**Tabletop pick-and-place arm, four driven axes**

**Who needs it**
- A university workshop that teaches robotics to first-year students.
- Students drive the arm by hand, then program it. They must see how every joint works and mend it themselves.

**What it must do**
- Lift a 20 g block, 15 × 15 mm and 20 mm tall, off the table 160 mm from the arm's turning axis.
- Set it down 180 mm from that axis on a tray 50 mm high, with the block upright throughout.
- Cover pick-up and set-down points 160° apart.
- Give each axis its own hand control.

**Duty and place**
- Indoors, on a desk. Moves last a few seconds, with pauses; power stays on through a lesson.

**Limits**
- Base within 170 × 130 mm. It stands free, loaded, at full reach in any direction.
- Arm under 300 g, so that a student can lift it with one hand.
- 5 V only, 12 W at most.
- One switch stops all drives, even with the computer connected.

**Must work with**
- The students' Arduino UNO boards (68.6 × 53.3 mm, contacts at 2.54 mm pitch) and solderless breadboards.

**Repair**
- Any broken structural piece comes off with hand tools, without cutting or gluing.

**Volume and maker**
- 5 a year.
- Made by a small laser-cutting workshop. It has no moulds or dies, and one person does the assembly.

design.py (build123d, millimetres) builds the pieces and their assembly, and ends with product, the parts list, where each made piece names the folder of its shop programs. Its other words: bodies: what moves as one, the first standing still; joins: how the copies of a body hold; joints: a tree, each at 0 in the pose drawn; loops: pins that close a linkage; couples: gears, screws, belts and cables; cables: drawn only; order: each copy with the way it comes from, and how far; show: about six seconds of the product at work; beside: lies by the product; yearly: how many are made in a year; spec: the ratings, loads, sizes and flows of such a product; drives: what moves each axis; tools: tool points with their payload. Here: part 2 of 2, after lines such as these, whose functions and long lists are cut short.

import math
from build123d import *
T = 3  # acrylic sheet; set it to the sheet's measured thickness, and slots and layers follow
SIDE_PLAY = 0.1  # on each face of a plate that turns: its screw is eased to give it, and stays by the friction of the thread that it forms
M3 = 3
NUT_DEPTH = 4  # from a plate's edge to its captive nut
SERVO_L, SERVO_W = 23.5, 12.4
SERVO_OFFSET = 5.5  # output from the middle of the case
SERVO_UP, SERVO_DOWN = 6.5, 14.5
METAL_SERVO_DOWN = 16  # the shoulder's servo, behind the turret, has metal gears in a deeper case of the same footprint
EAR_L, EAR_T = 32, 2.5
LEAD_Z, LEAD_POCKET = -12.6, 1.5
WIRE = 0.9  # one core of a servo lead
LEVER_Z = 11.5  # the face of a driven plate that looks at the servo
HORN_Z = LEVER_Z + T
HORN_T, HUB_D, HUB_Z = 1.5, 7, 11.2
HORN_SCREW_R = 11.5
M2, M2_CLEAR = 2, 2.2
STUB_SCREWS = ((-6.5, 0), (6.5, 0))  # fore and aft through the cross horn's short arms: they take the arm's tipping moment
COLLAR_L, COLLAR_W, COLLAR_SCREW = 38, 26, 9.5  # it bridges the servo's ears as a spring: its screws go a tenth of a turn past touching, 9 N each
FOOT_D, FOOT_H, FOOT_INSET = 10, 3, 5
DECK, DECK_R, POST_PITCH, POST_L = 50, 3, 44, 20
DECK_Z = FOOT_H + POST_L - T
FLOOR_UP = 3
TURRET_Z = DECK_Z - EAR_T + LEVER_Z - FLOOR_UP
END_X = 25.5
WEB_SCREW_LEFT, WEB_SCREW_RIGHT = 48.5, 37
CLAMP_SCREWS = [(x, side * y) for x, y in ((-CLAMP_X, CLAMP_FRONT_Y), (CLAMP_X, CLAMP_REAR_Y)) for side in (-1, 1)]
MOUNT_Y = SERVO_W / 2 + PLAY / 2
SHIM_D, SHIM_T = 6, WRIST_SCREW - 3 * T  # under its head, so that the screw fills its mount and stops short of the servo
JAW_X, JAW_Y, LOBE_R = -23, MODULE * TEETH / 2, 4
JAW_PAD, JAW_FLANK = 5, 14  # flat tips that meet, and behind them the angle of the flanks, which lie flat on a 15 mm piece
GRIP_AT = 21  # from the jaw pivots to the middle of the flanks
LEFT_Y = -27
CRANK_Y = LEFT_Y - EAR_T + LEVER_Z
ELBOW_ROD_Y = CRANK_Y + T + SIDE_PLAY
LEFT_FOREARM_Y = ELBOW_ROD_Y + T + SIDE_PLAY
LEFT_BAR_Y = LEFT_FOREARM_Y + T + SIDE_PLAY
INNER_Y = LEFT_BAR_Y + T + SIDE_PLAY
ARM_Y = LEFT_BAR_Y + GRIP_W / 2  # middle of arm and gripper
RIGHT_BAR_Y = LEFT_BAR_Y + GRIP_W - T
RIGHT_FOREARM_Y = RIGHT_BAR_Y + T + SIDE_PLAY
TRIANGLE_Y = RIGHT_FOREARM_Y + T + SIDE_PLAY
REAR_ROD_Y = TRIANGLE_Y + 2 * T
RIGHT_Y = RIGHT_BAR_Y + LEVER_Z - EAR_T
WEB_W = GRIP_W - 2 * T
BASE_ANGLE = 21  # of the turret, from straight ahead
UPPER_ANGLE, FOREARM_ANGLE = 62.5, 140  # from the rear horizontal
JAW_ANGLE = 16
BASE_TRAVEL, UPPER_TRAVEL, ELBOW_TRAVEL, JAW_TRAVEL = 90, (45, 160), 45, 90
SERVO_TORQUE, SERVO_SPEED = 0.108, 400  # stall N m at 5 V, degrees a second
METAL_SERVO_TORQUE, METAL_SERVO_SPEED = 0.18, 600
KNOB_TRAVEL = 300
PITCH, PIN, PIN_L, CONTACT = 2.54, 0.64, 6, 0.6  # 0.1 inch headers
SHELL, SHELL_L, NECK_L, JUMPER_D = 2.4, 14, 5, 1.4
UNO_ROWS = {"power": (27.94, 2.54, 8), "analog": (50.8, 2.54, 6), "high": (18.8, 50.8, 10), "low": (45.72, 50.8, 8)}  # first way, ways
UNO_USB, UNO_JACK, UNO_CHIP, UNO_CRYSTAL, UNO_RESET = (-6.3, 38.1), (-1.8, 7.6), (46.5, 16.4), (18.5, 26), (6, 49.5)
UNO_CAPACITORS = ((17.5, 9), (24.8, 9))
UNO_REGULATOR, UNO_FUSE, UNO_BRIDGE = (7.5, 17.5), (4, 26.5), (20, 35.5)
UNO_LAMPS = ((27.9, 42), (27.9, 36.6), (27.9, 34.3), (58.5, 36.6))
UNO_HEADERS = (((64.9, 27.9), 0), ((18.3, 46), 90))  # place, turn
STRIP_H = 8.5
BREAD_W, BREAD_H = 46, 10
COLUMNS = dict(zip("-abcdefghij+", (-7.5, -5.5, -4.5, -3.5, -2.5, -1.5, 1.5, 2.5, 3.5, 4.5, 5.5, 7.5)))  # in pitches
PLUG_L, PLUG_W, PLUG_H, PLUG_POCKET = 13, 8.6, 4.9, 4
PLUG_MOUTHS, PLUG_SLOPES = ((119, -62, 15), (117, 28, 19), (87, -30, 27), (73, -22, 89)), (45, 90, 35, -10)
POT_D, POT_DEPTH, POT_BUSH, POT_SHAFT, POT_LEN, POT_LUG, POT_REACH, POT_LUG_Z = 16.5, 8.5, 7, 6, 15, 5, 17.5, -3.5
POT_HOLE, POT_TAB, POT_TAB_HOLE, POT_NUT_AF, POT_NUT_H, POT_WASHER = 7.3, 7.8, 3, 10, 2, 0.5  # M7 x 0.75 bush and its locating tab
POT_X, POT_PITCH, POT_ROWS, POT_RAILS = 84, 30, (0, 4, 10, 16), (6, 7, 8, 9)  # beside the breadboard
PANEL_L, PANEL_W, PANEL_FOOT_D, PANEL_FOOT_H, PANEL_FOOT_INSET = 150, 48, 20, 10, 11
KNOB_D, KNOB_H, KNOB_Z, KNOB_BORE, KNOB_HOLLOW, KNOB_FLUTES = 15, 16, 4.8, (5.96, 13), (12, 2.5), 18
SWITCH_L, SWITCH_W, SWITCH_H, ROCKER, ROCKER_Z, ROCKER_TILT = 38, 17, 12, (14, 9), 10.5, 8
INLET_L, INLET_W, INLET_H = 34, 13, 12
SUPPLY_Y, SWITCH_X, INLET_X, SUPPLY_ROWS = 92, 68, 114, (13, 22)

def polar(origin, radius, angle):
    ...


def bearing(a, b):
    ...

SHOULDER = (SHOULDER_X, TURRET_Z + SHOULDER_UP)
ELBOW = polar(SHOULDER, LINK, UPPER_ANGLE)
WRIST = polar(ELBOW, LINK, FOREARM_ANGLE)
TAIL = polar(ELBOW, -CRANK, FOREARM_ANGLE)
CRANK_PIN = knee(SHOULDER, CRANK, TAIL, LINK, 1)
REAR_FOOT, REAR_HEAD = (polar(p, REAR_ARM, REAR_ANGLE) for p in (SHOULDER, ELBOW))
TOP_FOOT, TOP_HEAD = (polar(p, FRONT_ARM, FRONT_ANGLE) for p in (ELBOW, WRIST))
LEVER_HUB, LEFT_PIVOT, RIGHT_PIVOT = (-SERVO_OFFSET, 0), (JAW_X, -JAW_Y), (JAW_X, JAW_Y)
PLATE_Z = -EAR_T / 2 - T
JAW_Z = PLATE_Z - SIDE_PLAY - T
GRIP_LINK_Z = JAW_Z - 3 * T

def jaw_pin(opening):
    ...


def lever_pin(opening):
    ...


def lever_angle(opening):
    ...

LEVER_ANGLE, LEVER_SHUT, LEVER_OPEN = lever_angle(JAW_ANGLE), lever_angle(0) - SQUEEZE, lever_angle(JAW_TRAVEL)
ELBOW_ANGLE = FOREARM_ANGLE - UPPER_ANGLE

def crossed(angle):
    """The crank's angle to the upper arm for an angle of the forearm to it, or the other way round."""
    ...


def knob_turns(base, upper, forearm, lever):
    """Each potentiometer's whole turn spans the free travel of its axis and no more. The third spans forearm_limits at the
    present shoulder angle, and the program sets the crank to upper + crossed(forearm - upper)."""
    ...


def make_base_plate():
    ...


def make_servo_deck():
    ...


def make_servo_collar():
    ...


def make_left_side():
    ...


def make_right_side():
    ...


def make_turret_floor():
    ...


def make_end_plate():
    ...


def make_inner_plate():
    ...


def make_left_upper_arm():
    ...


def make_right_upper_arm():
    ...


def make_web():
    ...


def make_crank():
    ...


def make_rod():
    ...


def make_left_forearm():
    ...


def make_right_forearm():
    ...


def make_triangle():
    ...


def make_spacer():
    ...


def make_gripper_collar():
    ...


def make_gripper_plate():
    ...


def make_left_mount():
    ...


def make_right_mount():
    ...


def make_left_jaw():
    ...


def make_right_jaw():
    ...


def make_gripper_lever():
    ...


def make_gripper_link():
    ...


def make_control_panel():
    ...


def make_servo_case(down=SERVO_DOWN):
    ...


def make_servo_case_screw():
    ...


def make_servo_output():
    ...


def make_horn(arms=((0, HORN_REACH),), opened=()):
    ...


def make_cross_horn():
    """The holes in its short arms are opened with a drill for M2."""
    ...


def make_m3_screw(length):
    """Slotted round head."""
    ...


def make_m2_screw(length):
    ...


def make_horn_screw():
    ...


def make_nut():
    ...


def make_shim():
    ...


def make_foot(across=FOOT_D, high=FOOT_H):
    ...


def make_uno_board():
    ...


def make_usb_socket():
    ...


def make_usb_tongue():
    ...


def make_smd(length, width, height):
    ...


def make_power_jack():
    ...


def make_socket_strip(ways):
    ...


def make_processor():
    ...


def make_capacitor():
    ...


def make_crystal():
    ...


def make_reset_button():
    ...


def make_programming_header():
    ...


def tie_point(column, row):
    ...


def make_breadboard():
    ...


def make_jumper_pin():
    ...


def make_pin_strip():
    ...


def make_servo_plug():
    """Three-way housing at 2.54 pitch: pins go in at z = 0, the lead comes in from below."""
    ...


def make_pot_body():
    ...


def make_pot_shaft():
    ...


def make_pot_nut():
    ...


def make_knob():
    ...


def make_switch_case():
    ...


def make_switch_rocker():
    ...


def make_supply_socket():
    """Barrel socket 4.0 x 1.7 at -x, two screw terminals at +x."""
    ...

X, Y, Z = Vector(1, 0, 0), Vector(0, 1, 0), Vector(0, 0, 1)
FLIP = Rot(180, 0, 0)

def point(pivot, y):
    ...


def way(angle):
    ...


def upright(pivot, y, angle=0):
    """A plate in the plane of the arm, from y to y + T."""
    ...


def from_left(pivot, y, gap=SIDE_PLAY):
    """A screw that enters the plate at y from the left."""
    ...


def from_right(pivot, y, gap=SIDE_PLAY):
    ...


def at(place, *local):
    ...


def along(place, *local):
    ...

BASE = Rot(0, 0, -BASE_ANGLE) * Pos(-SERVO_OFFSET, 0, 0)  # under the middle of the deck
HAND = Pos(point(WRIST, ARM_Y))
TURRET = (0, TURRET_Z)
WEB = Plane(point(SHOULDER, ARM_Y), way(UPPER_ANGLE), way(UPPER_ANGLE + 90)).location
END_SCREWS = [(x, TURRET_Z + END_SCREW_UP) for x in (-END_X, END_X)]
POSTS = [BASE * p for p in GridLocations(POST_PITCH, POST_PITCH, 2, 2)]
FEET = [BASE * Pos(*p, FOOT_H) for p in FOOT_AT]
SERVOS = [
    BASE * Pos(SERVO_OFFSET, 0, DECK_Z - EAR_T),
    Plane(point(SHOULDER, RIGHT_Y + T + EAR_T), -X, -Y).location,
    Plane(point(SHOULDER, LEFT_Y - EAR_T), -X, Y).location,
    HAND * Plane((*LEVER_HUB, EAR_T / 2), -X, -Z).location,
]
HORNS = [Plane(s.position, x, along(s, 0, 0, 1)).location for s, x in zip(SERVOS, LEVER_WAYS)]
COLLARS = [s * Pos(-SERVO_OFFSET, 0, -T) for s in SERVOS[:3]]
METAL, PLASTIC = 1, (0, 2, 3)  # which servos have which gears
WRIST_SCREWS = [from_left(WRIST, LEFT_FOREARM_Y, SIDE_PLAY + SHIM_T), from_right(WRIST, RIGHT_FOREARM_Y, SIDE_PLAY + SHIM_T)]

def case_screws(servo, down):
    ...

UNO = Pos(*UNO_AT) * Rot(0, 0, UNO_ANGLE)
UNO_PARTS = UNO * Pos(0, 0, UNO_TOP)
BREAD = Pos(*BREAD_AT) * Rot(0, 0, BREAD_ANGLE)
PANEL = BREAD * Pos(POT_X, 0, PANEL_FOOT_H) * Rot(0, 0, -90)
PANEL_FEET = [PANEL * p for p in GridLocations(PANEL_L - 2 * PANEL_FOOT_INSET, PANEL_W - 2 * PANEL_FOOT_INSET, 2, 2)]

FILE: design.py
POTS = [PANEL * Pos((1.5 - k) * POT_PITCH, 0) for k in range(4)]
KNOB_TURNS = knob_turns(BASE_ANGLE, UPPER_ANGLE, FOREARM_ANGLE, LEVER_ANGLE)
KNOBS = [pot * Rot(0, 0, turn - KNOB_TRAVEL / 2) for pot, turn in zip(POTS, KNOB_TURNS)]
SWITCH = BREAD * Pos(SWITCH_X, SUPPLY_Y) * Rot(0, 0, 180)
INLET = BREAD * Pos(INLET_X, SUPPLY_Y) * Rot(0, 0, 180)
PLUGS = [Plane(mouth, across, way(slope)).location for mouth, slope, across in zip(PLUG_MOUTHS, PLUG_SLOPES, (way(PLUG_SLOPES[0] + 90), Y, way(PLUG_SLOPES[2] - 90), way(PLUG_SLOPES[3] + 90)))]


def plug_way(servo, k):
    """k: -1 signal, 0 plus, 1 minus."""
    return PLUGS[servo] * Pos(k * PITCH, 0, 0)


def uno_way(row, k):
    x, y, _ = UNO_ROWS[row]
    return UNO_PARTS * Pos(x + k * PITCH, y, STRIP_H)


def bread_way(column, row):
    return BREAD * Pos(*tie_point(column, row), BREAD_H)


BLUE, GREEN, ORANGE, YELLOW = "#3c48b4 plastic", "#14a088 plastic", "#ff8418 plastic", "#f0e020 plastic"
BLACK, WHITE, RED = "black plastic", "white plastic", "#e8341c plastic"

# Jumpers: colour, the two contacts, and the arc between them.
JUMPERS = [
    (YELLOW, plug_way(0, -1), uno_way("high", 6), [(141, -56, 38), (159, -49, 50), (171, -41, 59), (164, -31, 64), (146, -24, 54), (132, -18, 41)]),
    (BLUE, plug_way(0, 0), bread_way("+", 12), [(149, -57, 43), (174, -48, 63), (199, -40, 80), (224, -31, 86), (250, -22, 75), (262, -13, 53)]),
    (BLACK, plug_way(0, 1), bread_way("-", 12), [(138, -56, 39), (158, -44, 54), (176, -32, 71), (192, -21, 63), (212, -6, 42)]),
    (YELLOW, plug_way(1, -1), uno_way("high", 8), [(118, 20, 51), (122, 8, 60), (128, -5, 48)]),
    (BLUE, plug_way(1, 0), bread_way("+", 20), [(126, 26, 52), (148, 24, 67), (179, 21, 73), (211, 19, 77), (238, 17, 66), (256, 15, 42)]),
    (WHITE, plug_way(1, 1), bread_way("-", 20), [(121, 30, 60), (138, 28, 76), (167, 27, 77), (193, 25, 71), (216, 21, 47)]),
    (ORANGE, plug_way(2, -1), uno_way("high", 7), [(101, -26, 46), (92, -22, 57), (75, -18, 59), (60, -14, 49), (57, -11, 33), (68, -8, 18), (89, -4, 13), (109, 2, 16), (121, 7, 27), (128, -1, 40)]),
    (BLUE, plug_way(2, 0), bread_way("+", 15), [(126, -27, 42), (153, -20, 53), (180, -15, 61), (209, -10, 63), (247, -3, 47)]),
    (GREEN, plug_way(2, 1), bread_way("-", 15), [(113, -31, 37), (133, -26, 31), (152, -16, 19), (169, -7, 28), (187, 2, 36), (210, 7, 37)]),
    (ORANGE, plug_way(3, -1), uno_way("low", 1), [(108.5, -36, 79), (121, -48, 68.5), (129, -22, 48.5)]),
    (BLUE, plug_way(3, 0), bread_way("+", 19), [(128, -16, 86), (179, -9, 86), (211, -3, 76), (248, 6, 50)]),
    (BLACK, plug_way(3, 1), bread_way("-", 19), [(116, -14, 84), (155, -6, 82), (183, 2, 73), (212, 13, 48)]),
    (BLUE, uno_way("power", 4), bread_way("+", 3), [(169, -24, 45), (159, -26, 65), (170, -28, 87), (200, -29, 96), (228, -30, 80), (247, -30, 48)]),
    (GREEN, uno_way("power", 5), bread_way("-", 3), [(180, -21, 54), (194, -21, 66), (210, -22, 53)]),
]
# For each potentiometer: its rail row, and the crown of the long blue loop that feeds it.
for k, (row, rail, (x, z)) in enumerate(zip(POT_ROWS, POT_RAILS, ((227, 105), (221, 100), (235, 100), (226, 90)))):
    wiper, plus, minus = bread_way("d", row + 1), bread_way("a", row + 2), bread_way("c", row)
    y, top = wiper.position.Y, 65 - k
    JUMPERS += [
        (ORANGE, uno_way("analog", k), wiper, [(186, y / 3 - 4, 51), (205, y / 2 - 3, top - 1), (222 + 2 * k, y, 50)]),
        (BLUE, bread_way("+", rail), plus, [(x + 34, y / 2 - 8, 66), (x + 23, y / 2 - 6, z - 11), (x, y / 2 - 4, z), (x - 22, y / 2, z - 11), (x - 28, y, 67), (213 + 2 * k, y + 3, 42)]),
        (GREEN, bread_way("-", rail), minus, [(210 + 2 * k, y / 2 + 3, 52), (220 + 2 * k, y / 2, top + 1), (230 + k, y, 52)]),
    ]
SUPPLY_PINS = [bread_way(strip, row) for strip in "+-" for row in SUPPLY_ROWS]
PINS = [end for _, a, b, _ in JUMPERS for end in (a, b)] + SUPPLY_PINS

# Servo leads: the way from each case to its plug. The loops beside the turret pay out as it turns.
# The gripper's bows out to the left, so that with its plug and jumpers it is still slack at full reach
LEADS = [
    [("frame", p) for p in ((15, -6, 7), (26, -10, 13), (35, -14, 20), (45, -18, 23), (57, -21, 23.5), (70, -21, 26), (84, -22, 23), (96, -34, 17), (99, -51, 8), (102, -60, 3.5))],
    [("turret", p) for p in ((-27, 43, 54), (-18.5, 55, 49), (8, 82, 46.5), (30.5, 93, 34.5))] + [("frame", p) for p in ((61.5, 81, 28), (70.5, 63, 21), (78.5, 45, 12.5), (91, 29, 7), (110, 28, 1.5))],
    [("turret", p) for p in ((-26.5, -43, 54), (-21, -45, 48.5), (-11, -49, 46.5), (-3, -55, 41), (8.5, -63, 39), (22, -69, 43), (33, -67, 45.5), (42, -57, 52.5), (38, -43, 54), (35, -36, 45))]
    + [("frame", p) for p in ((41.5, -58, 20), (52.5, -53, 12), (67, -36, 14))],
    [("hand", p) for p in ((-56.5, -2, 194.5), (-51, -8.5, 193.5), (-43, -10, 190), (-33, -14, 189.5), (-21.5, -30, 179))]
    + [("left forearm", p) for p in ((-12.5, -58, 163.5), (-10.5, -84, 146.5))]
    + [("upper arm", p) for p in ((-7.5, -92, 126.5), (19, -72, 112))] + [("frame", p) for p in ((37, -42, 100), (49.5, -27, 94.5))],
]


def cable(diameter, finish, start, between, end):
    """start and end are (body, point, direction); the points between take their direction from their neighbours."""
    spots = [start[1], *(Vector(p) for _, p in between), end[1]]
    ways = [((c - b).normalized() + (b - a).normalized()).normalized() for a, b, c in zip(spots, spots[1:], spots[2:])]
    through = [start, *zip((body for body, _ in between), spots[1:], ways), end]
    return {"d": diameter, "finish": finish, "through": [[body, list(p), list(d)] for body, p, d in through]}


def leaving(pin):
    return "frame", at(pin, 0, 0, SHELL_L - 1), along(pin, 0, 0, 1)


def entering(pin):
    return "frame", at(pin, 0, 0, SHELL_L - 1), along(pin, 0, 0, -1)


def servo_lead(servo, body):
    """Signal, plus and minus, side by side."""
    case, plug, path = SERVOS[servo], PLUGS[servo], [Vector(p) for _, p in LEADS[servo]]
    ends = [at(case, SERVO_L / 2 - SERVO_OFFSET, 0, LEAD_Z), *path, at(plug, 0, 0, -PLUG_L)]
    sides = [along(plug, 1, 0, 0)]
    for a, b in reversed(list(zip(ends, ends[2:]))):
        run = (b - a).normalized()
        sides.insert(0, (sides[0] - run * sides[0].dot(run)).normalized())
    turn = math.copysign(1, along(case, 0, 1, 0).dot(sides[0]))
    return [
        cable(
            WIRE, finish,
            (body, at(case, SERVO_L / 2 - SERVO_OFFSET - 1, k * turn * WIRE, LEAD_Z), along(case, 1, 0, 0)),
            [(owner, p + side * (k * WIRE)) for (owner, _), p, side in zip(LEADS[servo], path, sides)],
            ("frame", at(plug, k * PITCH, 0, 1 - PLUG_L), along(plug, 0, 0, 1)),
        )
        for k, finish in ((-1, WHITE), (0, RED), (1, BLACK))
    ]


def pot_wires(pot, row):
    """Soldered to the pin strip and to the lugs; they cross the plus strip side by side, where it has no hole."""
    wires = []
    for k, finish in ((-1, ORANGE), (0, YELLOW), (1, ORANGE)):
        x, y = tie_point("e", row + 1 + k)
        start = ("frame", at(BREAD, x + PIN / 2, y, BREAD_H + PIN_L - 1), along(BREAD, 1, 0, 0))
        end = ("frame", at(pot, -k * POT_LUG, -POT_REACH, POT_LUG_Z), along(pot, 0, 1, 0))
        crossing = [at(BREAD, across, y - k * (PITCH - WIRE), BREAD_H + PIN_L - 1) for across in (COLUMNS["j"] * PITCH, COLUMNS["+"] * PITCH, BREAD_W / 2)]
        path = [*crossing, at(pot, -k * POT_LUG, -PANEL_W / 2 - 4, POT_LUG_Z)]
        wires.append(cable(WIRE, finish, start, [("frame", p) for p in path], end))
    return wires


def supply_wires(side, finish, pins, arcs):
    """One pole: from the socket to the switch, and from there by two wires to its strip."""
    run = along(SWITCH, 1, 0, 0)
    feeds = [
        cable(JUMPER_D, finish, ("frame", at(SWITCH, SWITCH_L / 2 - 2, side * (k + 0.5) * (JUMPER_D + 0.2), SWITCH_H / 2), run), [("frame", at(BREAD, *p)) for p in arc], entering(pin))
        for k, pin, arc in zip((1, 0), pins, arcs)
    ]
    return [cable(JUMPER_D, finish, ("frame", at(INLET, INLET_L / 2 - 2, side * PITCH, INLET_H / 2), run), [], ("frame", at(SWITCH, 2 - SWITCH_L / 2, side * PITCH, SWITCH_H / 2), run)), *feeds]


if __name__ == "__main__":
    collar, rod, spacer, end_plate = make_servo_collar(), make_rod(), make_spacer(), make_end_plate()
    case, case_screw, output, horn = make_servo_case(), make_servo_case_screw(), make_servo_output(), make_horn()
    m3x6, m3x8, m3x10, m3x12, m3x20 = (make_m3_screw(length) for length in (6, 8, 10, 12, POST_L))
    nut, foot, centre_screw, horn_screw = make_nut(), make_foot(), make_m2_screw(5), make_horn_screw()
    plug, pin, pin_strip, strip_8 = make_servo_plug(), make_jumper_pin(), make_pin_strip(), make_socket_strip(8)
    capacitor, header, pot_body, pot_shaft = make_capacitor(), make_programming_header(), make_pot_body(), make_pot_shaft()
    stub_screw, shim, lamp = make_m2_screw(4), make_shim(), make_smd(2, 1.2, 0.8)
    panel_foot, pot_nut, control_knob = make_foot(PANEL_FOOT_D, PANEL_FOOT_H), make_pot_nut(), make_knob()
    assembly = Compound(children=[
        BASE * Pos(0, 0, FOOT_H) * make_base_plate(),  # Base plate-1
        *[place * foot for place in FEET],  # Foot
        BASE * Pos(0, 0, DECK_Z) * make_servo_deck(),  # Servo deck-1
        *[place * Pos(0, 0, FOOT_H) * FLIP * m3x20 for place in POSTS],  # Screw M3x20
        *[place * Pos(0, 0, FOOT_H + T) * nut for place in POSTS],  # Nut
        *[SERVOS[n] * case for n in PLASTIC],  # Servo case
        *[place * case_screw for n in PLASTIC for place in case_screws(n, SERVO_DOWN)],  # Servo case screw
        *[HORNS[n] * output for n in PLASTIC],  # Servo output
        SERVOS[METAL] * make_servo_case(METAL_SERVO_DOWN),  # Metal servo case-1
        *[place * case_screw for place in case_screws(METAL, METAL_SERVO_DOWN)],  # Metal servo case screw
        HORNS[METAL] * output,  # Metal servo output-1
        HORNS[0] * make_cross_horn(),  # Cross horn-1
        *[place * horn for place in HORNS[1:]],  # Horn
        *[place * Pos(0, 0, HORN_Z + HORN_T) * centre_screw for place in HORNS],  # Centre screw
        *[place * Pos(HORN_SCREW_R, 0, LEVER_Z) * FLIP * horn_screw for place in HORNS],  # Horn screw
        HORNS[0] * Pos(-HORN_SCREW_R, 0, LEVER_Z) * FLIP * horn_screw,  # Horn screw-5
        *[Pos(*p, TURRET_Z + FLOOR_UP + T + HORN_T) * stub_screw for p in STUB_SCREWS],  # Stub screw
        *[place * collar for place in COLLARS],  # Servo collar
        *[place * Pos(0, y, 0) * FLIP * m3x8 for place in COLLARS for y in (-COLLAR_SCREW, COLLAR_SCREW)],  # Screw M3x8
        Pos(0, 0, TURRET_Z + FLOOR_UP) * make_turret_floor(),  # Turret floor-1
        upright(TURRET, LEFT_Y) * make_left_side(),  # Left side-1
        upright(TURRET, RIGHT_Y) * make_right_side(),  # Right side-1
        upright(TURRET, INNER_Y) * make_inner_plate(),  # Inner plate-1
        *[Plane((x - T / 2, 0, TURRET_Z), Y, X).location * end_plate for x in (-END_X, END_X)],  # End plate
        *[from_left(p, LEFT_Y, 0) * m3x12 for p in END_SCREWS],  # Screw M3x12
        *[from_right(p, RIGHT_Y, 0) * m3x12 for p in END_SCREWS],  # Screw M3x12
        *[Plane(point(p, LEFT_Y + T + NUT_DEPTH), X, Y).location * nut for p in END_SCREWS],  # Nut
        *[Plane(point(p, RIGHT_Y - NUT_DEPTH), X, -Y).location * nut for p in END_SCREWS],  # Nut
        upright(SHOULDER, LEFT_BAR_Y, UPPER_ANGLE) * make_left_upper_arm(),  # Left upper arm-1
        HORNS[1] * Pos(0, 0, LEVER_Z) * make_right_upper_arm(),  # Right upper arm-1
        WEB * Pos(0, 0, -T / 2) * make_web(),  # Web-1
        from_left(polar(SHOULDER, WEB_SCREW_LEFT, UPPER_ANGLE), LEFT_BAR_Y, 0) * m3x12,  # Screw M3x12-5
        from_right(polar(SHOULDER, WEB_SCREW_RIGHT, UPPER_ANGLE), RIGHT_BAR_Y, 0) * m3x12,  # Screw M3x12-6
        WEB * Plane((WEB_SCREW_LEFT, NUT_DEPTH - WEB_W / 2, 0), Z, Y).location * nut,  # Nut-9
        WEB * Plane((WEB_SCREW_RIGHT, WEB_W / 2 - NUT_DEPTH, 0), Z, -Y).location * nut,  # Nut-10
        from_left(SHOULDER, LEFT_BAR_Y) * m3x6,  # Screw M3x6-1
        HORNS[2] * Pos(0, 0, LEVER_Z) * make_crank(),  # Crank-1
        upright(CRANK_PIN, ELBOW_ROD_Y, bearing(CRANK_PIN, TAIL)) * rod,  # Rod-1
        from_left(CRANK_PIN, CRANK_Y) * m3x6,  # Screw M3x6-2
        from_left(TAIL, ELBOW_ROD_Y) * m3x6,  # Screw M3x6-3
        upright(ELBOW, LEFT_FOREARM_Y, FOREARM_ANGLE) * make_left_forearm(),  # Left forearm-1
        from_left(ELBOW, LEFT_FOREARM_Y) * m3x6,  # Screw M3x6-4
        upright(ELBOW, RIGHT_FOREARM_Y, FOREARM_ANGLE) * make_right_forearm(),  # Right forearm-1
        upright(ELBOW, TRIANGLE_Y) * make_triangle(),  # Triangle-1
        from_right(ELBOW, TRIANGLE_Y) * m3x10,  # Screw M3x10-1
        upright(REAR_HEAD, REAR_ROD_Y, UPPER_ANGLE + 180) * rod,  # Rod-2
        from_right(REAR_FOOT, REAR_ROD_Y) * m3x6,  # Screw M3x6-5
        upright(REAR_HEAD, TRIANGLE_Y + T) * spacer,  # Spacer-1
        from_left(REAR_HEAD, TRIANGLE_Y, 2 * SIDE_PLAY) * m3x10,  # Screw M3x10-2
        upright(TOP_FOOT, RIGHT_FOREARM_Y, FOREARM_ANGLE) * rod,  # Rod-3
        from_right(TOP_FOOT, TRIANGLE_Y) * m3x6,  # Screw M3x6-6
        upright(TOP_HEAD, RIGHT_FOREARM_Y - T) * spacer,  # Spacer-2
        from_right(TOP_HEAD, RIGHT_FOREARM_Y, 2 * SIDE_PLAY) * m3x10,  # Screw M3x10-3
        HAND * Pos(0, 0, EAR_T / 2 + T) * FLIP * make_gripper_collar(),  # Gripper collar-1
        HAND * Pos(0, 0, PLATE_Z) * make_gripper_plate(),  # Gripper plate-1
        upright(WRIST, ARM_Y - MOUNT_Y - T) * make_left_mount(),  # Left mount-1
        upright(WRIST, ARM_Y + MOUNT_Y) * make_right_mount(),  # Right mount-1
        *[HAND * Pos(*p, EAR_T / 2 + T) * m3x8 for p in CLAMP_SCREWS],  # Screw M3x8
        *[place * m3x10 for place in WRIST_SCREWS],  # Screw M3x10
        *[place * FLIP * shim for place in WRIST_SCREWS],  # Wrist shim
        HAND * Pos(*LEFT_PIVOT, JAW_Z + T) * Rot(0, 0, 180 + JAW_ANGLE) * FLIP * make_left_jaw(),  # Left jaw-1
        HAND * Pos(*RIGHT_PIVOT, JAW_Z) * Rot(0, 0, 180 - JAW_ANGLE) * make_right_jaw(),  # Right jaw-1
        *[HAND * Pos(*p, PLATE_Z + T + SIDE_PLAY) * m3x6 for p in (LEFT_PIVOT, RIGHT_PIVOT)],  # Screw M3x6
        HORNS[3] * Pos(0, 0, LEVER_Z) * make_gripper_lever(),  # Gripper lever-1
        HAND * Pos(*lever_pin(JAW_ANGLE), GRIP_LINK_Z) * Rot(0, 0, bearing(lever_pin(JAW_ANGLE), jaw_pin(JAW_ANGLE))) * make_gripper_link(),  # Gripper link-1
        HAND * Pos(*lever_pin(JAW_ANGLE), GRIP_LINK_Z - SIDE_PLAY) * FLIP * m3x6,  # Screw M3x6-9
        *[HAND * Pos(*jaw_pin(JAW_ANGLE), JAW_Z - k * T) * spacer for k in (1, 2)],  # Spacer
        HAND * Pos(*jaw_pin(JAW_ANGLE), GRIP_LINK_Z - 2 * SIDE_PLAY) * FLIP * m3x12,  # Jaw screw M3x12-1
        UNO * make_uno_board(),  # UNO board-1
        UNO_PARTS * Pos(*UNO_USB) * make_usb_socket(),  # UNO USB socket-1
        UNO_PARTS * Pos(*UNO_USB) * make_usb_tongue(),  # UNO USB tongue-1
        UNO_PARTS * Pos(*UNO_JACK) * make_power_jack(),  # UNO power jack-1
        *[UNO_PARTS * Pos(*UNO_ROWS[row][:2]) * strip_8 for row in ("power", "low")],  # UNO strip 8
        UNO_PARTS * Pos(*UNO_ROWS["analog"][:2]) * make_socket_strip(6),  # UNO strip 6-1
        UNO_PARTS * Pos(*UNO_ROWS["high"][:2]) * make_socket_strip(10),  # UNO strip 10-1
        UNO_PARTS * Pos(*UNO_CHIP) * make_processor(),  # UNO processor-1
        *[UNO_PARTS * Pos(*p) * capacitor for p in UNO_CAPACITORS],  # UNO capacitor
        UNO_PARTS * Pos(*UNO_CRYSTAL) * make_crystal(),  # UNO crystal-1
        UNO_PARTS * Pos(*UNO_RESET) * make_reset_button(),  # UNO reset button-1
        *[UNO_PARTS * Location(p, turn) * header for p, turn in UNO_HEADERS],  # UNO programming header
        UNO_PARTS * Pos(*UNO_REGULATOR) * make_smd(3.5, 6.5, 1.7),  # UNO regulator-1
        UNO_PARTS * Pos(*UNO_FUSE) * make_smd(3.2, 4.6, 1),  # UNO fuse-1
        UNO_PARTS * Pos(*UNO_BRIDGE) * make_smd(5, 5, 0.9),  # UNO USB chip-1
        *[UNO_PARTS * Pos(*p) * lamp for p in UNO_LAMPS],  # UNO lamp
        BREAD * make_breadboard(),  # Breadboard-1
        *[place * plug for place in PLUGS],  # Servo plug
        *[place * pin for place in PINS],  # Jumper pin
        *[bread_way("e", row + 1) * pin_strip for row in POT_ROWS],  # Pin strip
        PANEL * make_control_panel(),  # Control panel-1
        *[place * panel_foot for place in PANEL_FEET],  # Panel foot
        *[place * pot_body for place in POTS],  # Potentiometer body
        *[place * pot_shaft for place in KNOBS],  # Potentiometer shaft
        *[place * Pos(0, 0, T) * pot_nut for place in POTS],  # Potentiometer nut
        *[place * Pos(0, 0, KNOB_Z) * control_knob for place in KNOBS],  # Knob
        SWITCH * make_switch_case(),  # Switch case-1
        SWITCH * Pos(0, 0, ROCKER_Z) * Rot(0, ROCKER_TILT, 0) * make_switch_rocker(),  # Switch rocker-1
        INLET * make_supply_socket(),  # Supply socket-1
    ])


def copies(piece, *numbers):
    return [f"{piece}-{n}" for n in numbers]


def servo_copy(n):
    """Kind and copy of servo n: 1 base, 2 shoulder, 3 elbow, 4 gripper."""
    return ("Metal servo", 1) if n - 1 == METAL else ("Servo", PLASTIC.index(n - 1) + 1)


def servo_body(n):
    kind, k = servo_copy(n)
    return [f"{kind} case-{k}", *copies(f"{kind} case screw", *range(4 * k - 3, 4 * k + 1))]


def servo_output(n):
    kind, k = servo_copy(n)
    return f"{kind} output-{k}"


def hinge(name, on, moves, where, axis, **more):
    return {"name": name, "type": "hinge", "on": on, "moves": moves, "at": list(where), "axis": list(axis), **more}


def loop(a, b, where, axis):
    return {"between": [a, b], "at": list(where), "axis": list(axis)}


def drive(joint, servo, gain=1, **more):
    """gain: degrees of the joint for one of the servo. A third of the stall torque can be held for long."""
    stall, speed = (METAL_SERVO_TORQUE, METAL_SERVO_SPEED) if servo - 1 == METAL else (SERVO_TORQUE, SERVO_SPEED)
    return {"joint": joint, "by": [servo_body(servo)[0], servo_output(servo)], "rated": stall / gain / 3, "peak": stall / gain, "speed": speed * gain, "brake": False, **more}


def put(side, travel, *names):
    return {"put": list(names), "from": list(side), "travel": travel}


def first(*names):
    return {"put": list(names)}


def knob(n):
    ends = [-KNOB_TURNS[n - 1], KNOB_TRAVEL - KNOB_TURNS[n - 1]]
    return hinge(f"knob {n}", "frame", f"knob {n}", POTS[n - 1].position, Z, range=ends, holds_by=[f"Potentiometer shaft-{n}", f"Potentiometer body-{n}"])


def steer(seconds, base, upper, forearm, opening):
    turns = knob_turns(base, upper, forearm, lever_angle(opening))
    knobs = {f"knob {n}": turn - drawn for n, (turn, drawn) in enumerate(zip(turns, KNOB_TURNS), 1)}
    axes = {"base": base - BASE_ANGLE, "shoulder": upper - UPPER_ANGLE, "elbow": forearm - upper - ELBOW_ANGLE, "gripper": lever_angle(opening) - LEVER_ANGLE}
    return {"move": axes | knobs, "seconds": seconds}


def servo_unit(n):
    return [*servo_body(n), servo_output(n)]


def side_steps(n, side, lever, inward):
    """A turret side with its servo, collar, horn and the plate that this drives."""
    return [
        first(side), put(-inward, 20, *servo_unit(n)), put(-inward, 20, f"Servo collar-{n}"),
        put(-inward, 10, *copies("Screw M3x8", 2 * n - 1, 2 * n)),
        {"group": f"{lever} on its horn", "steps": [first(f"{lever}-1"), put(inward, 8, f"Horn-{n - 1}"), put(-inward, 10, f"Horn screw-{n}")]},
        put(inward, 10, f"@{lever} on its horn"), put(inward, 7, f"Centre screw-{n}"),
    ]


def m3_screw(length, nut=0):
    """An M3 screw that forms its own thread in one sheet, whose friction locks it; a long one carries a nut as far down as given."""
    threads = [{"male": True, "d": M3, "pitch": pitch, "from": [0, 0, -a], "to": [0, 0, -b]} for pitch, a, b in ((0.5, 0, nut), (-0.5, nut, length)) if b > a]
    return {"bought": f"slotted round head screw M3x{length}" + ", forms its own thread in acrylic" * (nut < length), "material": "steel", "finish": "zinc steel", "threads": threads}


def part_of(unit, material, finish, grams, **more):
    return {"bought": unit, "material": material, "finish": finish, "grams": grams, **more}


CUT_PIECES = [
    "Base plate", "Servo deck", "Servo collar", "Left side", "Right side", "Turret floor", "End plate", "Inner plate",
    "Left upper arm", "Right upper arm", "Web", "Crank", "Rod", "Left forearm", "Right forearm", "Triangle", "Spacer",
    "Gripper collar", "Gripper plate", "Left mount", "Right mount", "Left jaw", "Right jaw", "Gripper lever", "Gripper link",
    "Control panel",
]
SERVO = "hobby servo micro 9 g SM-S2390-S, analog, 180 deg, 5 V 0.5 A, 0.108 N m"
METAL_SERVO = "hobby servo micro 13 g, metal gears, analog, 180 deg, 5 V 0.8 A, 0.18 N m"
OUTPUT_THREAD = [{"male": False, "d": M2, "pitch": 0.4, "from": [0, 0, HORN_Z], "to": [0, 0, HORN_Z - 4.5]}]
CONTROLLER = "Arduino UNO R3 controller board, 5 V 50 mA"
POT = "rotary potentiometer 16 mm, 10k linear, splined shaft 15, M7"
POWER_SWITCH = "in-line cord switch, rocker, single-pole, 5 A 24 V"
UNO_COPIES = [
    "UNO board-1", "UNO USB socket-1", "UNO USB tongue-1", "UNO power jack-1", "UNO strip 8-1", "UNO strip 8-2", "UNO strip 6-1", "UNO strip 10-1",
    "UNO processor-1", "UNO capacitor-1", "UNO capacitor-2", "UNO crystal-1", "UNO reset button-1", "UNO programming header-1", "UNO programming header-2",
    "UNO regulator-1", "UNO fuse-1", "UNO USB chip-1", *copies("UNO lamp", 1, 2, 3, 4),
]
PANEL_COPIES = [
    "Control panel-1",
    *[copy for piece in ("Panel foot", "Potentiometer body", "Potentiometer shaft", "Potentiometer nut", "Knob") for copy in copies(piece, 1, 2, 3, 4)],
]
# What each jumper pin is pushed into.
SOCKETS = {f"Servo plug-{n + 1}": [plug_way(n, k) for k in (-1, 0, 1)] for n in range(4)}
SOCKETS |= {strip: [uno_way(row, k) for k in range(UNO_ROWS[row][2])] for row, strip in zip(UNO_ROWS, ("UNO strip 8-1", "UNO strip 6-1", "UNO strip 10-1", "UNO strip 8-2"))}
PLUGGED = {f"Jumper pin-{n + 1}": next((name for name, ways in SOCKETS.items() if pin in ways), "Breadboard-1") for n, pin in enumerate(PINS)}

ELBOW_GAIN = math.sin(math.radians(ELBOW_ANGLE)) / math.sin(math.radians(crossed(ELBOW_ANGLE)))
PAD_FORCE = 0.75  # N on each flank: three times the payload's weight at a friction of 0.4
SHOULDER_BACK, SHOULDER_FORWARD = (angle - UPPER_ANGLE for angle in UPPER_TRAVEL)

product = {
    "name": "Four-axis acrylic servo arm",
    "yearly": 5,
    "pieces": {
        **{name: {"folder": name.lower().replace(" ", "_"), "material": "acrylic", "finish": "clear"} for name in CUT_PIECES},
        **{f"Screw M3x{length}": m3_screw(length) for length in (6, 8, 10)},
        "Screw M3x12": m3_screw(12, 12),
        "Jaw screw M3x12": m3_screw(12),
        "Screw M3x20": m3_screw(POST_L, POST_L - T),
        "Nut": {"bought": "ISO4032 M3", "finish": "zinc steel"},
        "Centre screw": {"bought": "ISO7045 M2x5", "finish": "zinc steel"},
        "Stub screw": {"bought": "ISO7045 M2x4", "finish": "zinc steel"},
        "Wrist shim": part_of(f"shim ring 3 x {SHIM_D} x {SHIM_T:g}, steel, DIN 988", "steel", "steel", 0.16),
        "Horn screw": {"bought": "TAPPING 2x8", "finish": "zinc steel"},
        "Foot": part_of(f"push-in rubber foot {FOOT_D} x {FOOT_H}, stem 4.3 x 3", "rubber", "black rubber", 0.28),
        "Servo case": part_of(SERVO, "ABS", BLACK, 8.2),
        "Servo case screw": part_of(SERVO, "steel", "zinc steel", 0.03),
        "Servo output": part_of(SERVO, "acetal (POM)", WHITE, 0.4, threads=OUTPUT_THREAD),
        "Metal servo case": part_of(METAL_SERVO, "ABS", BLACK, 12.6),
        "Metal servo case screw": part_of(METAL_SERVO, "steel", "zinc steel", 0.03),

        "Metal servo output": part_of(METAL_SERVO, "brass", "brass", 0.7, threads=OUTPUT_THREAD),
        "Horn": part_of("servo horn, single arm, 20 teeth", "PA6", WHITE, 0.25),
        "Cross horn": part_of("servo horn, cross, 20 teeth", "PA6", WHITE, 0.35),
        "UNO board": part_of(CONTROLLER, "FR4", "#1f6468 paint", 12),
        "UNO USB socket": part_of(CONTROLLER, "steel", "nickel", 3.4),
        "UNO USB tongue": part_of(CONTROLLER, "PBT-GF30", WHITE, 0.2),
        "UNO regulator": part_of(CONTROLLER, "epoxy", BLACK, 0.1),
        "UNO fuse": part_of(CONTROLLER, "epoxy", "brass", 0.04),
        "UNO USB chip": part_of(CONTROLLER, "epoxy", BLACK, 0.06),
        "UNO lamp": part_of(CONTROLLER, "epoxy", YELLOW, 0.005),
        "UNO power jack": part_of(CONTROLLER, "PBT-GF30", BLACK, 1.4),
        "UNO strip 6": part_of(CONTROLLER, "PBT-GF30", BLACK, 0.5),
        "UNO strip 8": part_of(CONTROLLER, "PBT-GF30", BLACK, 0.7),
        "UNO strip 10": part_of(CONTROLLER, "PBT-GF30", BLACK, 0.8),
        "UNO processor": part_of(CONTROLLER, "epoxy", BLACK, 3.6),
        "UNO capacitor": part_of(CONTROLLER, "aluminium", "aluminium", 0.3),
        "UNO crystal": part_of(CONTROLLER, "steel", "nickel", 0.5),
        "UNO reset button": part_of(CONTROLLER, "steel", "nickel", 0.2),
        "UNO programming header": part_of(CONTROLLER, "PBT-GF30", BLACK, 0.3),
        "Breadboard": part_of("solderless breadboard, 270 contacts, plus strip in two halves", "ABS", WHITE, 32),
        "Servo plug": part_of("three-way socket housing with contacts, 2.54 mm pitch, 3 A", "PA6", WHITE, 0.6),
        "Jumper pin": part_of("jumper wire plug, male, 2.54 mm pitch, 3 A", "PA6", BLACK, 0.12),
        "Pin strip": part_of("three-pin strip for breadboards, 0.1 inch, 6 mm each side", "brass", "brass", 0.15),
        "Potentiometer body": part_of(POT, "zinc steel", "zinc steel", 6.5, threads=[{"male": True, "d": POT_BUSH, "pitch": 0.75, "from": [0, 0, 1], "to": [0, 0, POT_BUSH]}]),
        "Potentiometer nut": part_of("thin panel nut M7x0.75 with washer, hexagon 10", "brass", "nickel", 0.8, threads=[{"male": False, "d": POT_BUSH, "pitch": 0.75, "from": [0, 0, 0], "to": [0, 0, POT_WASHER + POT_NUT_H]}]),
        "Knob": part_of("control knob for shaft 6 mm knurled 18T, 15 x 16, black", "ABS", BLACK, 1.9),
        "Panel foot": part_of(f"push-in rubber foot {PANEL_FOOT_D} x {PANEL_FOOT_H}, stem 4.3 x 3", "rubber", "black rubber", 3.2),
        "Potentiometer shaft": part_of(POT, "aluminium", "aluminium", 1.6),
        "Switch case": part_of(POWER_SWITCH, "PC", BLACK, 7),
        "Switch rocker": part_of(POWER_SWITCH, "PC", RED, 0.8),
        "Supply socket": part_of("DC barrel socket 4.0 x 1.7 with screw terminals, 3 A, for a 5 V 3 A plug-in power supply", "PVC", BLACK, 6),
    },
    "beside": [*UNO_COPIES, "Breadboard-1", *PANEL_COPIES, "Switch case-1", "Switch rocker-1", "Supply socket-1"],
    "bodies": {
        "frame": ["Base plate-1"],
        "turret": [
            "Turret floor-1", "Left side-1", "Right side-1", "Inner plate-1", "End plate-1", "End plate-2",
            servo_output(1), "Cross horn-1", "Centre screw-1", "Horn screw-1", "Horn screw-5", *copies("Stub screw", 1, 2),
            *servo_body(2), *servo_body(3), "Servo collar-2", "Servo collar-3", *copies("Screw M3x8", 3, 4, 5, 6),
            *copies("Screw M3x12", 1, 2, 3, 4), *copies("Nut", 5, 6, 7, 8), *copies("Screw M3x6", 1, 5),
        ],
        "upper arm": [
            "Right upper arm-1", "Left upper arm-1", "Web-1", servo_output(2), "Horn-1", "Centre screw-2", "Horn screw-2",
            *copies("Screw M3x12", 5, 6), *copies("Nut", 9, 10), "Screw M3x6-4", "Screw M3x10-1",
        ],
        "crank": ["Crank-1", servo_output(3), "Horn-2", "Centre screw-3", "Horn screw-3"],
        "elbow rod": ["Rod-1", "Screw M3x6-2"],
        "left forearm": ["Left forearm-1", "Screw M3x6-3"],
        "right forearm": ["Right forearm-1"],
        "triangle": ["Triangle-1"],
        "rear rod": ["Rod-2", "Screw M3x10-2", "Spacer-1"],
        "top rod": ["Rod-3", "Screw M3x6-6"],
        "hand": [
            "Gripper plate-1", "Gripper collar-1", "Left mount-1", "Right mount-1", *servo_body(4),
            *copies("Screw M3x8", 7, 8, 9, 10), *copies("Screw M3x10", 3, 4, 5), *copies("Wrist shim", 1, 2), "Spacer-2",
        ],
        "lever": ["Gripper lever-1", servo_output(4), "Horn-3", "Centre screw-4", "Horn screw-4", "Screw M3x6-9"],
        "gripper link": ["Gripper link-1"],
        "left jaw": ["Left jaw-1", "Screw M3x6-7", "Jaw screw M3x12-1", "Spacer-3", "Spacer-4"],
        "right jaw": ["Right jaw-1", "Screw M3x6-8"],
        **{f"knob {n}": [f"Potentiometer shaft-{n}", f"Knob-{n}"] for n in range(1, 5)},
        "rocker": ["Switch rocker-1"],
    },
    "joins": [
        *[[foot, "Base plate-1", "press"] for foot in copies("Foot", 1, 2, 3, 4, 5, 6)],
        *[[foot, "Control panel-1", "press"] for foot in copies("Panel foot", 1, 2, 3, 4)],
        *[[f"Knob-{n}", f"Potentiometer shaft-{n}", "press"] for n in range(1, 5)],
        *[[part, "UNO board-1", "solder"] for part in UNO_COPIES[1:]],
        # The pins are held by spring contacts, and pull out by hand
        *[[pin, socket, "press"] for pin, socket in PLUGGED.items()],
        *[[strip, "Breadboard-1", "press"] for strip in copies("Pin strip", 1, 2, 3, 4)],
    ],
    "joints": [
        hinge("base", "frame", "turret", (0, 0, TURRET_Z), Z, range=[-BASE_TRAVEL - BASE_ANGLE, BASE_TRAVEL - BASE_ANGLE]),
        # Shoulder and elbow limit each other, and the program keeps the forearm within forearm_limits.
        # Each range is given with the other joint at one setting
        hinge("shoulder", "turret", "upper arm", point(SHOULDER, RIGHT_BAR_Y), -Y, range=[SHOULDER_BACK, SHOULDER_FORWARD], after={"elbow": -SHOULDER_BACK}),
        hinge("elbow", "upper arm", "left forearm", point(ELBOW, LEFT_BAR_Y), -Y, range=[-ELBOW_TRAVEL, ELBOW_TRAVEL], after={"shoulder": ELBOW_TRAVEL}),
        hinge("crank", "turret", "crank", point(SHOULDER, CRANK_Y), -Y),
        hinge("crank pin", "crank", "elbow rod", point(CRANK_PIN, ELBOW_ROD_Y), -Y),
        hinge("right elbow", "upper arm", "right forearm", point(ELBOW, RIGHT_FOREARM_Y), -Y),
        hinge("triangle", "upper arm", "triangle", point(ELBOW, TRIANGLE_Y), -Y),
        hinge("rear rod", "turret", "rear rod", point(REAR_FOOT, REAR_ROD_Y), -Y),
        hinge("top rod", "triangle", "top rod", point(TOP_FOOT, TRIANGLE_Y), -Y),
        hinge("wrist", "left forearm", "hand", point(WRIST, LEFT_BAR_Y), -Y),
        hinge("gripper", "hand", "lever", HORNS[3].position, Z, range=[LEVER_SHUT - LEVER_ANGLE, LEVER_OPEN - LEVER_ANGLE]),
        hinge("lever pin", "lever", "gripper link", at(HAND, *lever_pin(JAW_ANGLE), GRIP_LINK_Z + T), Z),
        hinge("left jaw", "hand", "left jaw", at(HAND, *LEFT_PIVOT, PLATE_Z), Z, range=[-JAW_ANGLE, JAW_TRAVEL - JAW_ANGLE]),
        hinge("right jaw", "hand", "right jaw", at(HAND, *RIGHT_PIVOT, PLATE_Z), Z),
        *[knob(n) for n in range(1, 5)],
        hinge("power", "frame", "rocker", at(SWITCH, 0, 0, ROCKER_Z), along(SWITCH, 0, -1, 0), range=[0, 2 * ROCKER_TILT], holds_by=["Switch rocker-1", "Switch case-1"]),
    ],
    "loops": [
        loop("elbow rod", "left forearm", point(TAIL, LEFT_FOREARM_Y), Y),
        loop("rear rod", "triangle", point(REAR_HEAD, TRIANGLE_Y + T), Y),
        loop("top rod", "hand", point(TOP_HEAD, RIGHT_FOREARM_Y), Y),
        loop("right forearm", "hand", point(WRIST, RIGHT_FOREARM_Y), Y),
        loop("gripper link", "left jaw", at(HAND, *jaw_pin(JAW_ANGLE), GRIP_LINK_Z + T), Z),
    ],
    "couples": [{"follows": "right jaw", "drive": "left jaw", "ratio": -1, "between": ["Right jaw-1", "Left jaw-1"]}],
    # The elbow's gain runs from 0.6 stretched to 2 folded, and is given as drawn. The crossed rod also hands the crank's
    # torque on to the shoulder servo, so that this has that much less for the upper arm
    "drives": [drive("base", 1), drive("shoulder", 2), drive("elbow", 3, ELBOW_GAIN, **{"with": "shoulder"}), drive("gripper", 4)],
    # With 20 g the shoulder's servo holds 0.118 N m at worst (0.077 empty) of its 0.18, and the elbow's 0.083 (0.051) of its 0.108: enough to lift,
    # but more than they hold for long, so the arm waits leaning back. At full reach the centre of mass stays inside the feet, whichever way it points.
    "tools": [{"on": "Gripper plate-1", "at": list(at(HAND, JAW_X - GRIP_AT, 0, JAW_Z + T / 2)), "payload_kg": 0.02}],
    # Servo rail: 5 V from a regulated plug-in supply that limits itself to 3 A, through the barrel socket and the cord switch, and by two pins a pole
    # to the far half of the breadboard's plus strip and to its minus strip. No 9 or 12 V adapter of the UNO's size fits that socket
    # The servos have their driver and position sensor inside, and take 2.3 A if all stall (shoulder 0.8, the others 0.5). Each has plus and minus
    # from the strips by two jumpers to its plug, and its pulses by a third: base D11, shoulder D9, elbow D10, gripper D6.
    # Logic rail: 5 V, 50 mA, from a computer or charger at the UNO's USB socket. The UNO's 5V pin feeds the near half of the plus strip,
    # and from it only the four potentiometers, whose wipers are on A0 to A3. The two rails share nothing but minus.
    # The switch is the stop: it cuts all four servos, with or without USB, and the arm sinks.
    "cables": [
        *[core for servo, body in enumerate(("frame", "turret", "turret", "hand")) for core in servo_lead(servo, body)],
        *[cable(JUMPER_D, finish, leaving(a), [("frame", p) for p in arc], entering(b)) for finish, a, b, arc in JUMPERS],
        *[wire for pot, row in zip(POTS, POT_ROWS) for wire in pot_wires(pot, row)],
        *supply_wires(1, ORANGE, SUPPLY_PINS[:2], [[(38, 82, 10), (44, 55, 32), (40, 26, 48), (23, 9, 41)], [(35, 85, 10), (38, 66, 28), (33, 45, 46), (22, 31, 40)]]),
        *supply_wires(-1, BLUE, SUPPLY_PINS[2:], [[(32, 92, 14), (30, 72, 48), (14, 46, 67), (-8, 20, 61), (-18, 7, 40)], [(34, 89, 15), (33, 74, 44), (20, 55, 65), (-5, 38, 60), (-18, 29, 40)]]),
    ],
    "order": [
        first("Base plate-1"),
        put(-Z, 5, *copies("Foot", 1, 2, 3, 4, 5, 6)),
        put(-Z, 22, *copies("Screw M3x20", 1, 2, 3, 4)),
        put(Z, 20, *copies("Nut", 1, 2, 3, 4)),
        {"group": "deck", "steps": [first("Servo deck-1"), put(-Z, 20, *servo_unit(1)), put(-Z, 20, "Servo collar-1"), put(-Z, 10, *copies("Screw M3x8", 1, 2))]},
        put(Z, 25, "@deck"),  # the four long screws are driven up into it, and then the nuts run down tight
        {"group": "left side", "steps": side_steps(3, "Left side-1", "Crank", Y)},
        {"group": "right side", "steps": [*side_steps(2, "Right side-1", "Right upper arm", -Y), put(Y, 8, "Rod-2"), put(Y, 8, "Screw M3x6-5")]},
        {"group": "inner plate", "steps": [first("Inner plate-1"), put(-Y, 8, "Left upper arm-1"), put(-Y, 8, "Screw M3x6-1")]},
        {"group": "turret", "steps": [
            first("Turret floor-1"), put(Z, 8, "Cross horn-1"), put(-Z, 10, *copies("Horn screw", 1, 5)), put(Z, 8, *copies("Stub screw", 1, 2)), put(Z, 10, "@inner plate"),
            put(-X, 8, "End plate-1"), put(X, 8, "End plate-2"), put(-Y, 10, "@left side"),
            put(-X, 8, "Nut-5"), put(X, 8, "Nut-6"), put(-Y, 14, *copies("Screw M3x12", 1, 2)),
        ]},
        put(Z, 10, "@turret"),
        put(Z, 7, "Centre screw-1"),
        put(Y, 25, "Web-1"),
        put(way(UPPER_ANGLE + 90), 8, "Nut-9"), put(-Y, 14, "Screw M3x12-5"),
        put(Y, 20, "@right side"),
        put(-X, 8, "Nut-7"), put(X, 8, "Nut-8"), put(Y, 14, *copies("Screw M3x12", 3, 4)),
        put(way(UPPER_ANGLE + 90), 8, "Nut-10"), put(Y, 14, "Screw M3x12-6"),
        put(-Y, 10, "Left forearm-1"), put(-Y, 8, "Screw M3x6-4"),
        put(Z, 15, "Rod-1"), put(-Y, 8, *copies("Screw M3x6", 2, 3)),
        put(Y, 10, "Right forearm-1"),
        {"group": "triangle", "steps": [first("Triangle-1"), put(-Y, 8, "Rod-3"), put(Y, 8, "Screw M3x6-6")]},
        put(Z, 20, "@triangle"), put(Y, 12, "Screw M3x10-1"),
        put(Z, 12, "Spacer-1"), put(-Y, 12, "Screw M3x10-2"),
        {"group": "gripper", "steps": [
            first("Gripper collar-1"),
            {"put": ["Right mount-1"], "path": [[0, -T - 1, 0], [2, -T - 1, 0], [2, -T - 1, -25]]},
            put(-Z, 10, "Left mount-1"), put(-Z, 20, *servo_unit(4)), put(-Z, 16, "Gripper plate-1"), put(Z, 10, *copies("Screw M3x8", 7, 8, 9, 10)),
            put(-Z, 12, "Left jaw-1"), put(-Z, 12, "Right jaw-1"), put(Z, 8, *copies("Screw M3x6", 7, 8)),
            {"group": "lever", "steps": [first("Gripper lever-1"), put(-Z, 8, "Horn-3"), put(Z, 10, "Horn screw-4"), put(-Z, 8, "Gripper link-1"), put(-Z, 8, "Screw M3x6-9")]},
            put(-Z, 8, "Spacer-3"), put(-Z, 8, "Spacer-4"), put(-Z, 10, "@lever"), put(-Z, 7, "Centre screw-4"), put(-Z, 14, "Jaw screw M3x12-1"),
        ]},
        put(-X, 40, "@gripper"),
        put(-Y, 4, "Wrist shim-1"), put(-Y, 12, "Screw M3x10-4"), put(Y, 4, "Wrist shim-2"), put(Y, 12, "Screw M3x10-5"),
        put(Z, 12, "Spacer-2"), put(Y, 12, "Screw M3x10-3"),
        put(Z, 20, *UNO_COPIES), put(Z, 20, "Breadboard-1"),
        put(Z, 10, *copies("Pin strip", 1, 2, 3, 4)),
        {"group": "panel", "steps": [
            first("Control panel-1"),
            *[put(-Z, 20, f"Potentiometer body-{n}", f"Potentiometer shaft-{n}") for n in range(1, 5)],
            put(Z, 15, *copies("Potentiometer nut", 1, 2, 3, 4)), put(Z, 15, *copies("Knob", 1, 2, 3, 4)), put(-Z, 5, *copies("Panel foot", 1, 2, 3, 4)),
        ]},
        put(Z, 30, "@panel"),
        put(Z, 20, "Switch case-1", "Switch rocker-1"), put(Z, 20, "Supply socket-1"),
        put(Z, 20, *copies("Servo plug", 1, 2, 3, 4)),
        *[put(along(place, 0, 0, 1), PIN_L + 2, pin) for pin, place in zip(PLUGGED, PINS)],
    ],
    "show": [
        steer(1.1, -4, 120, 200, 45),
        steer(0.9, -4, 152, 251, 45),
        steer(0.4, -4, 152, 251, JAW_FLANK),
        steer(0.7, -4, 125, 240, JAW_FLANK),
        steer(1.0, 79, 125, 240, JAW_FLANK),
        steer(0.7, 79, 152, 251, JAW_FLANK),
        steer(0.4, 79, 152, 251, 55),
        steer(1.3, BASE_ANGLE, UPPER_ANGLE, FOREARM_ANGLE, JAW_ANGLE),
    ],
    "spec": {
        "grams": 249,
        "volts": 5,
        "watts": 12,
        "work": [{"drive": "gripper", "by": "motor", "out": "left jaw", "travel": JAW_TRAVEL, "newtons": 2 * PAD_FORCE * GRIP_AT, "rated": 1000 * SERVO_TORQUE / 3}],
    },
}
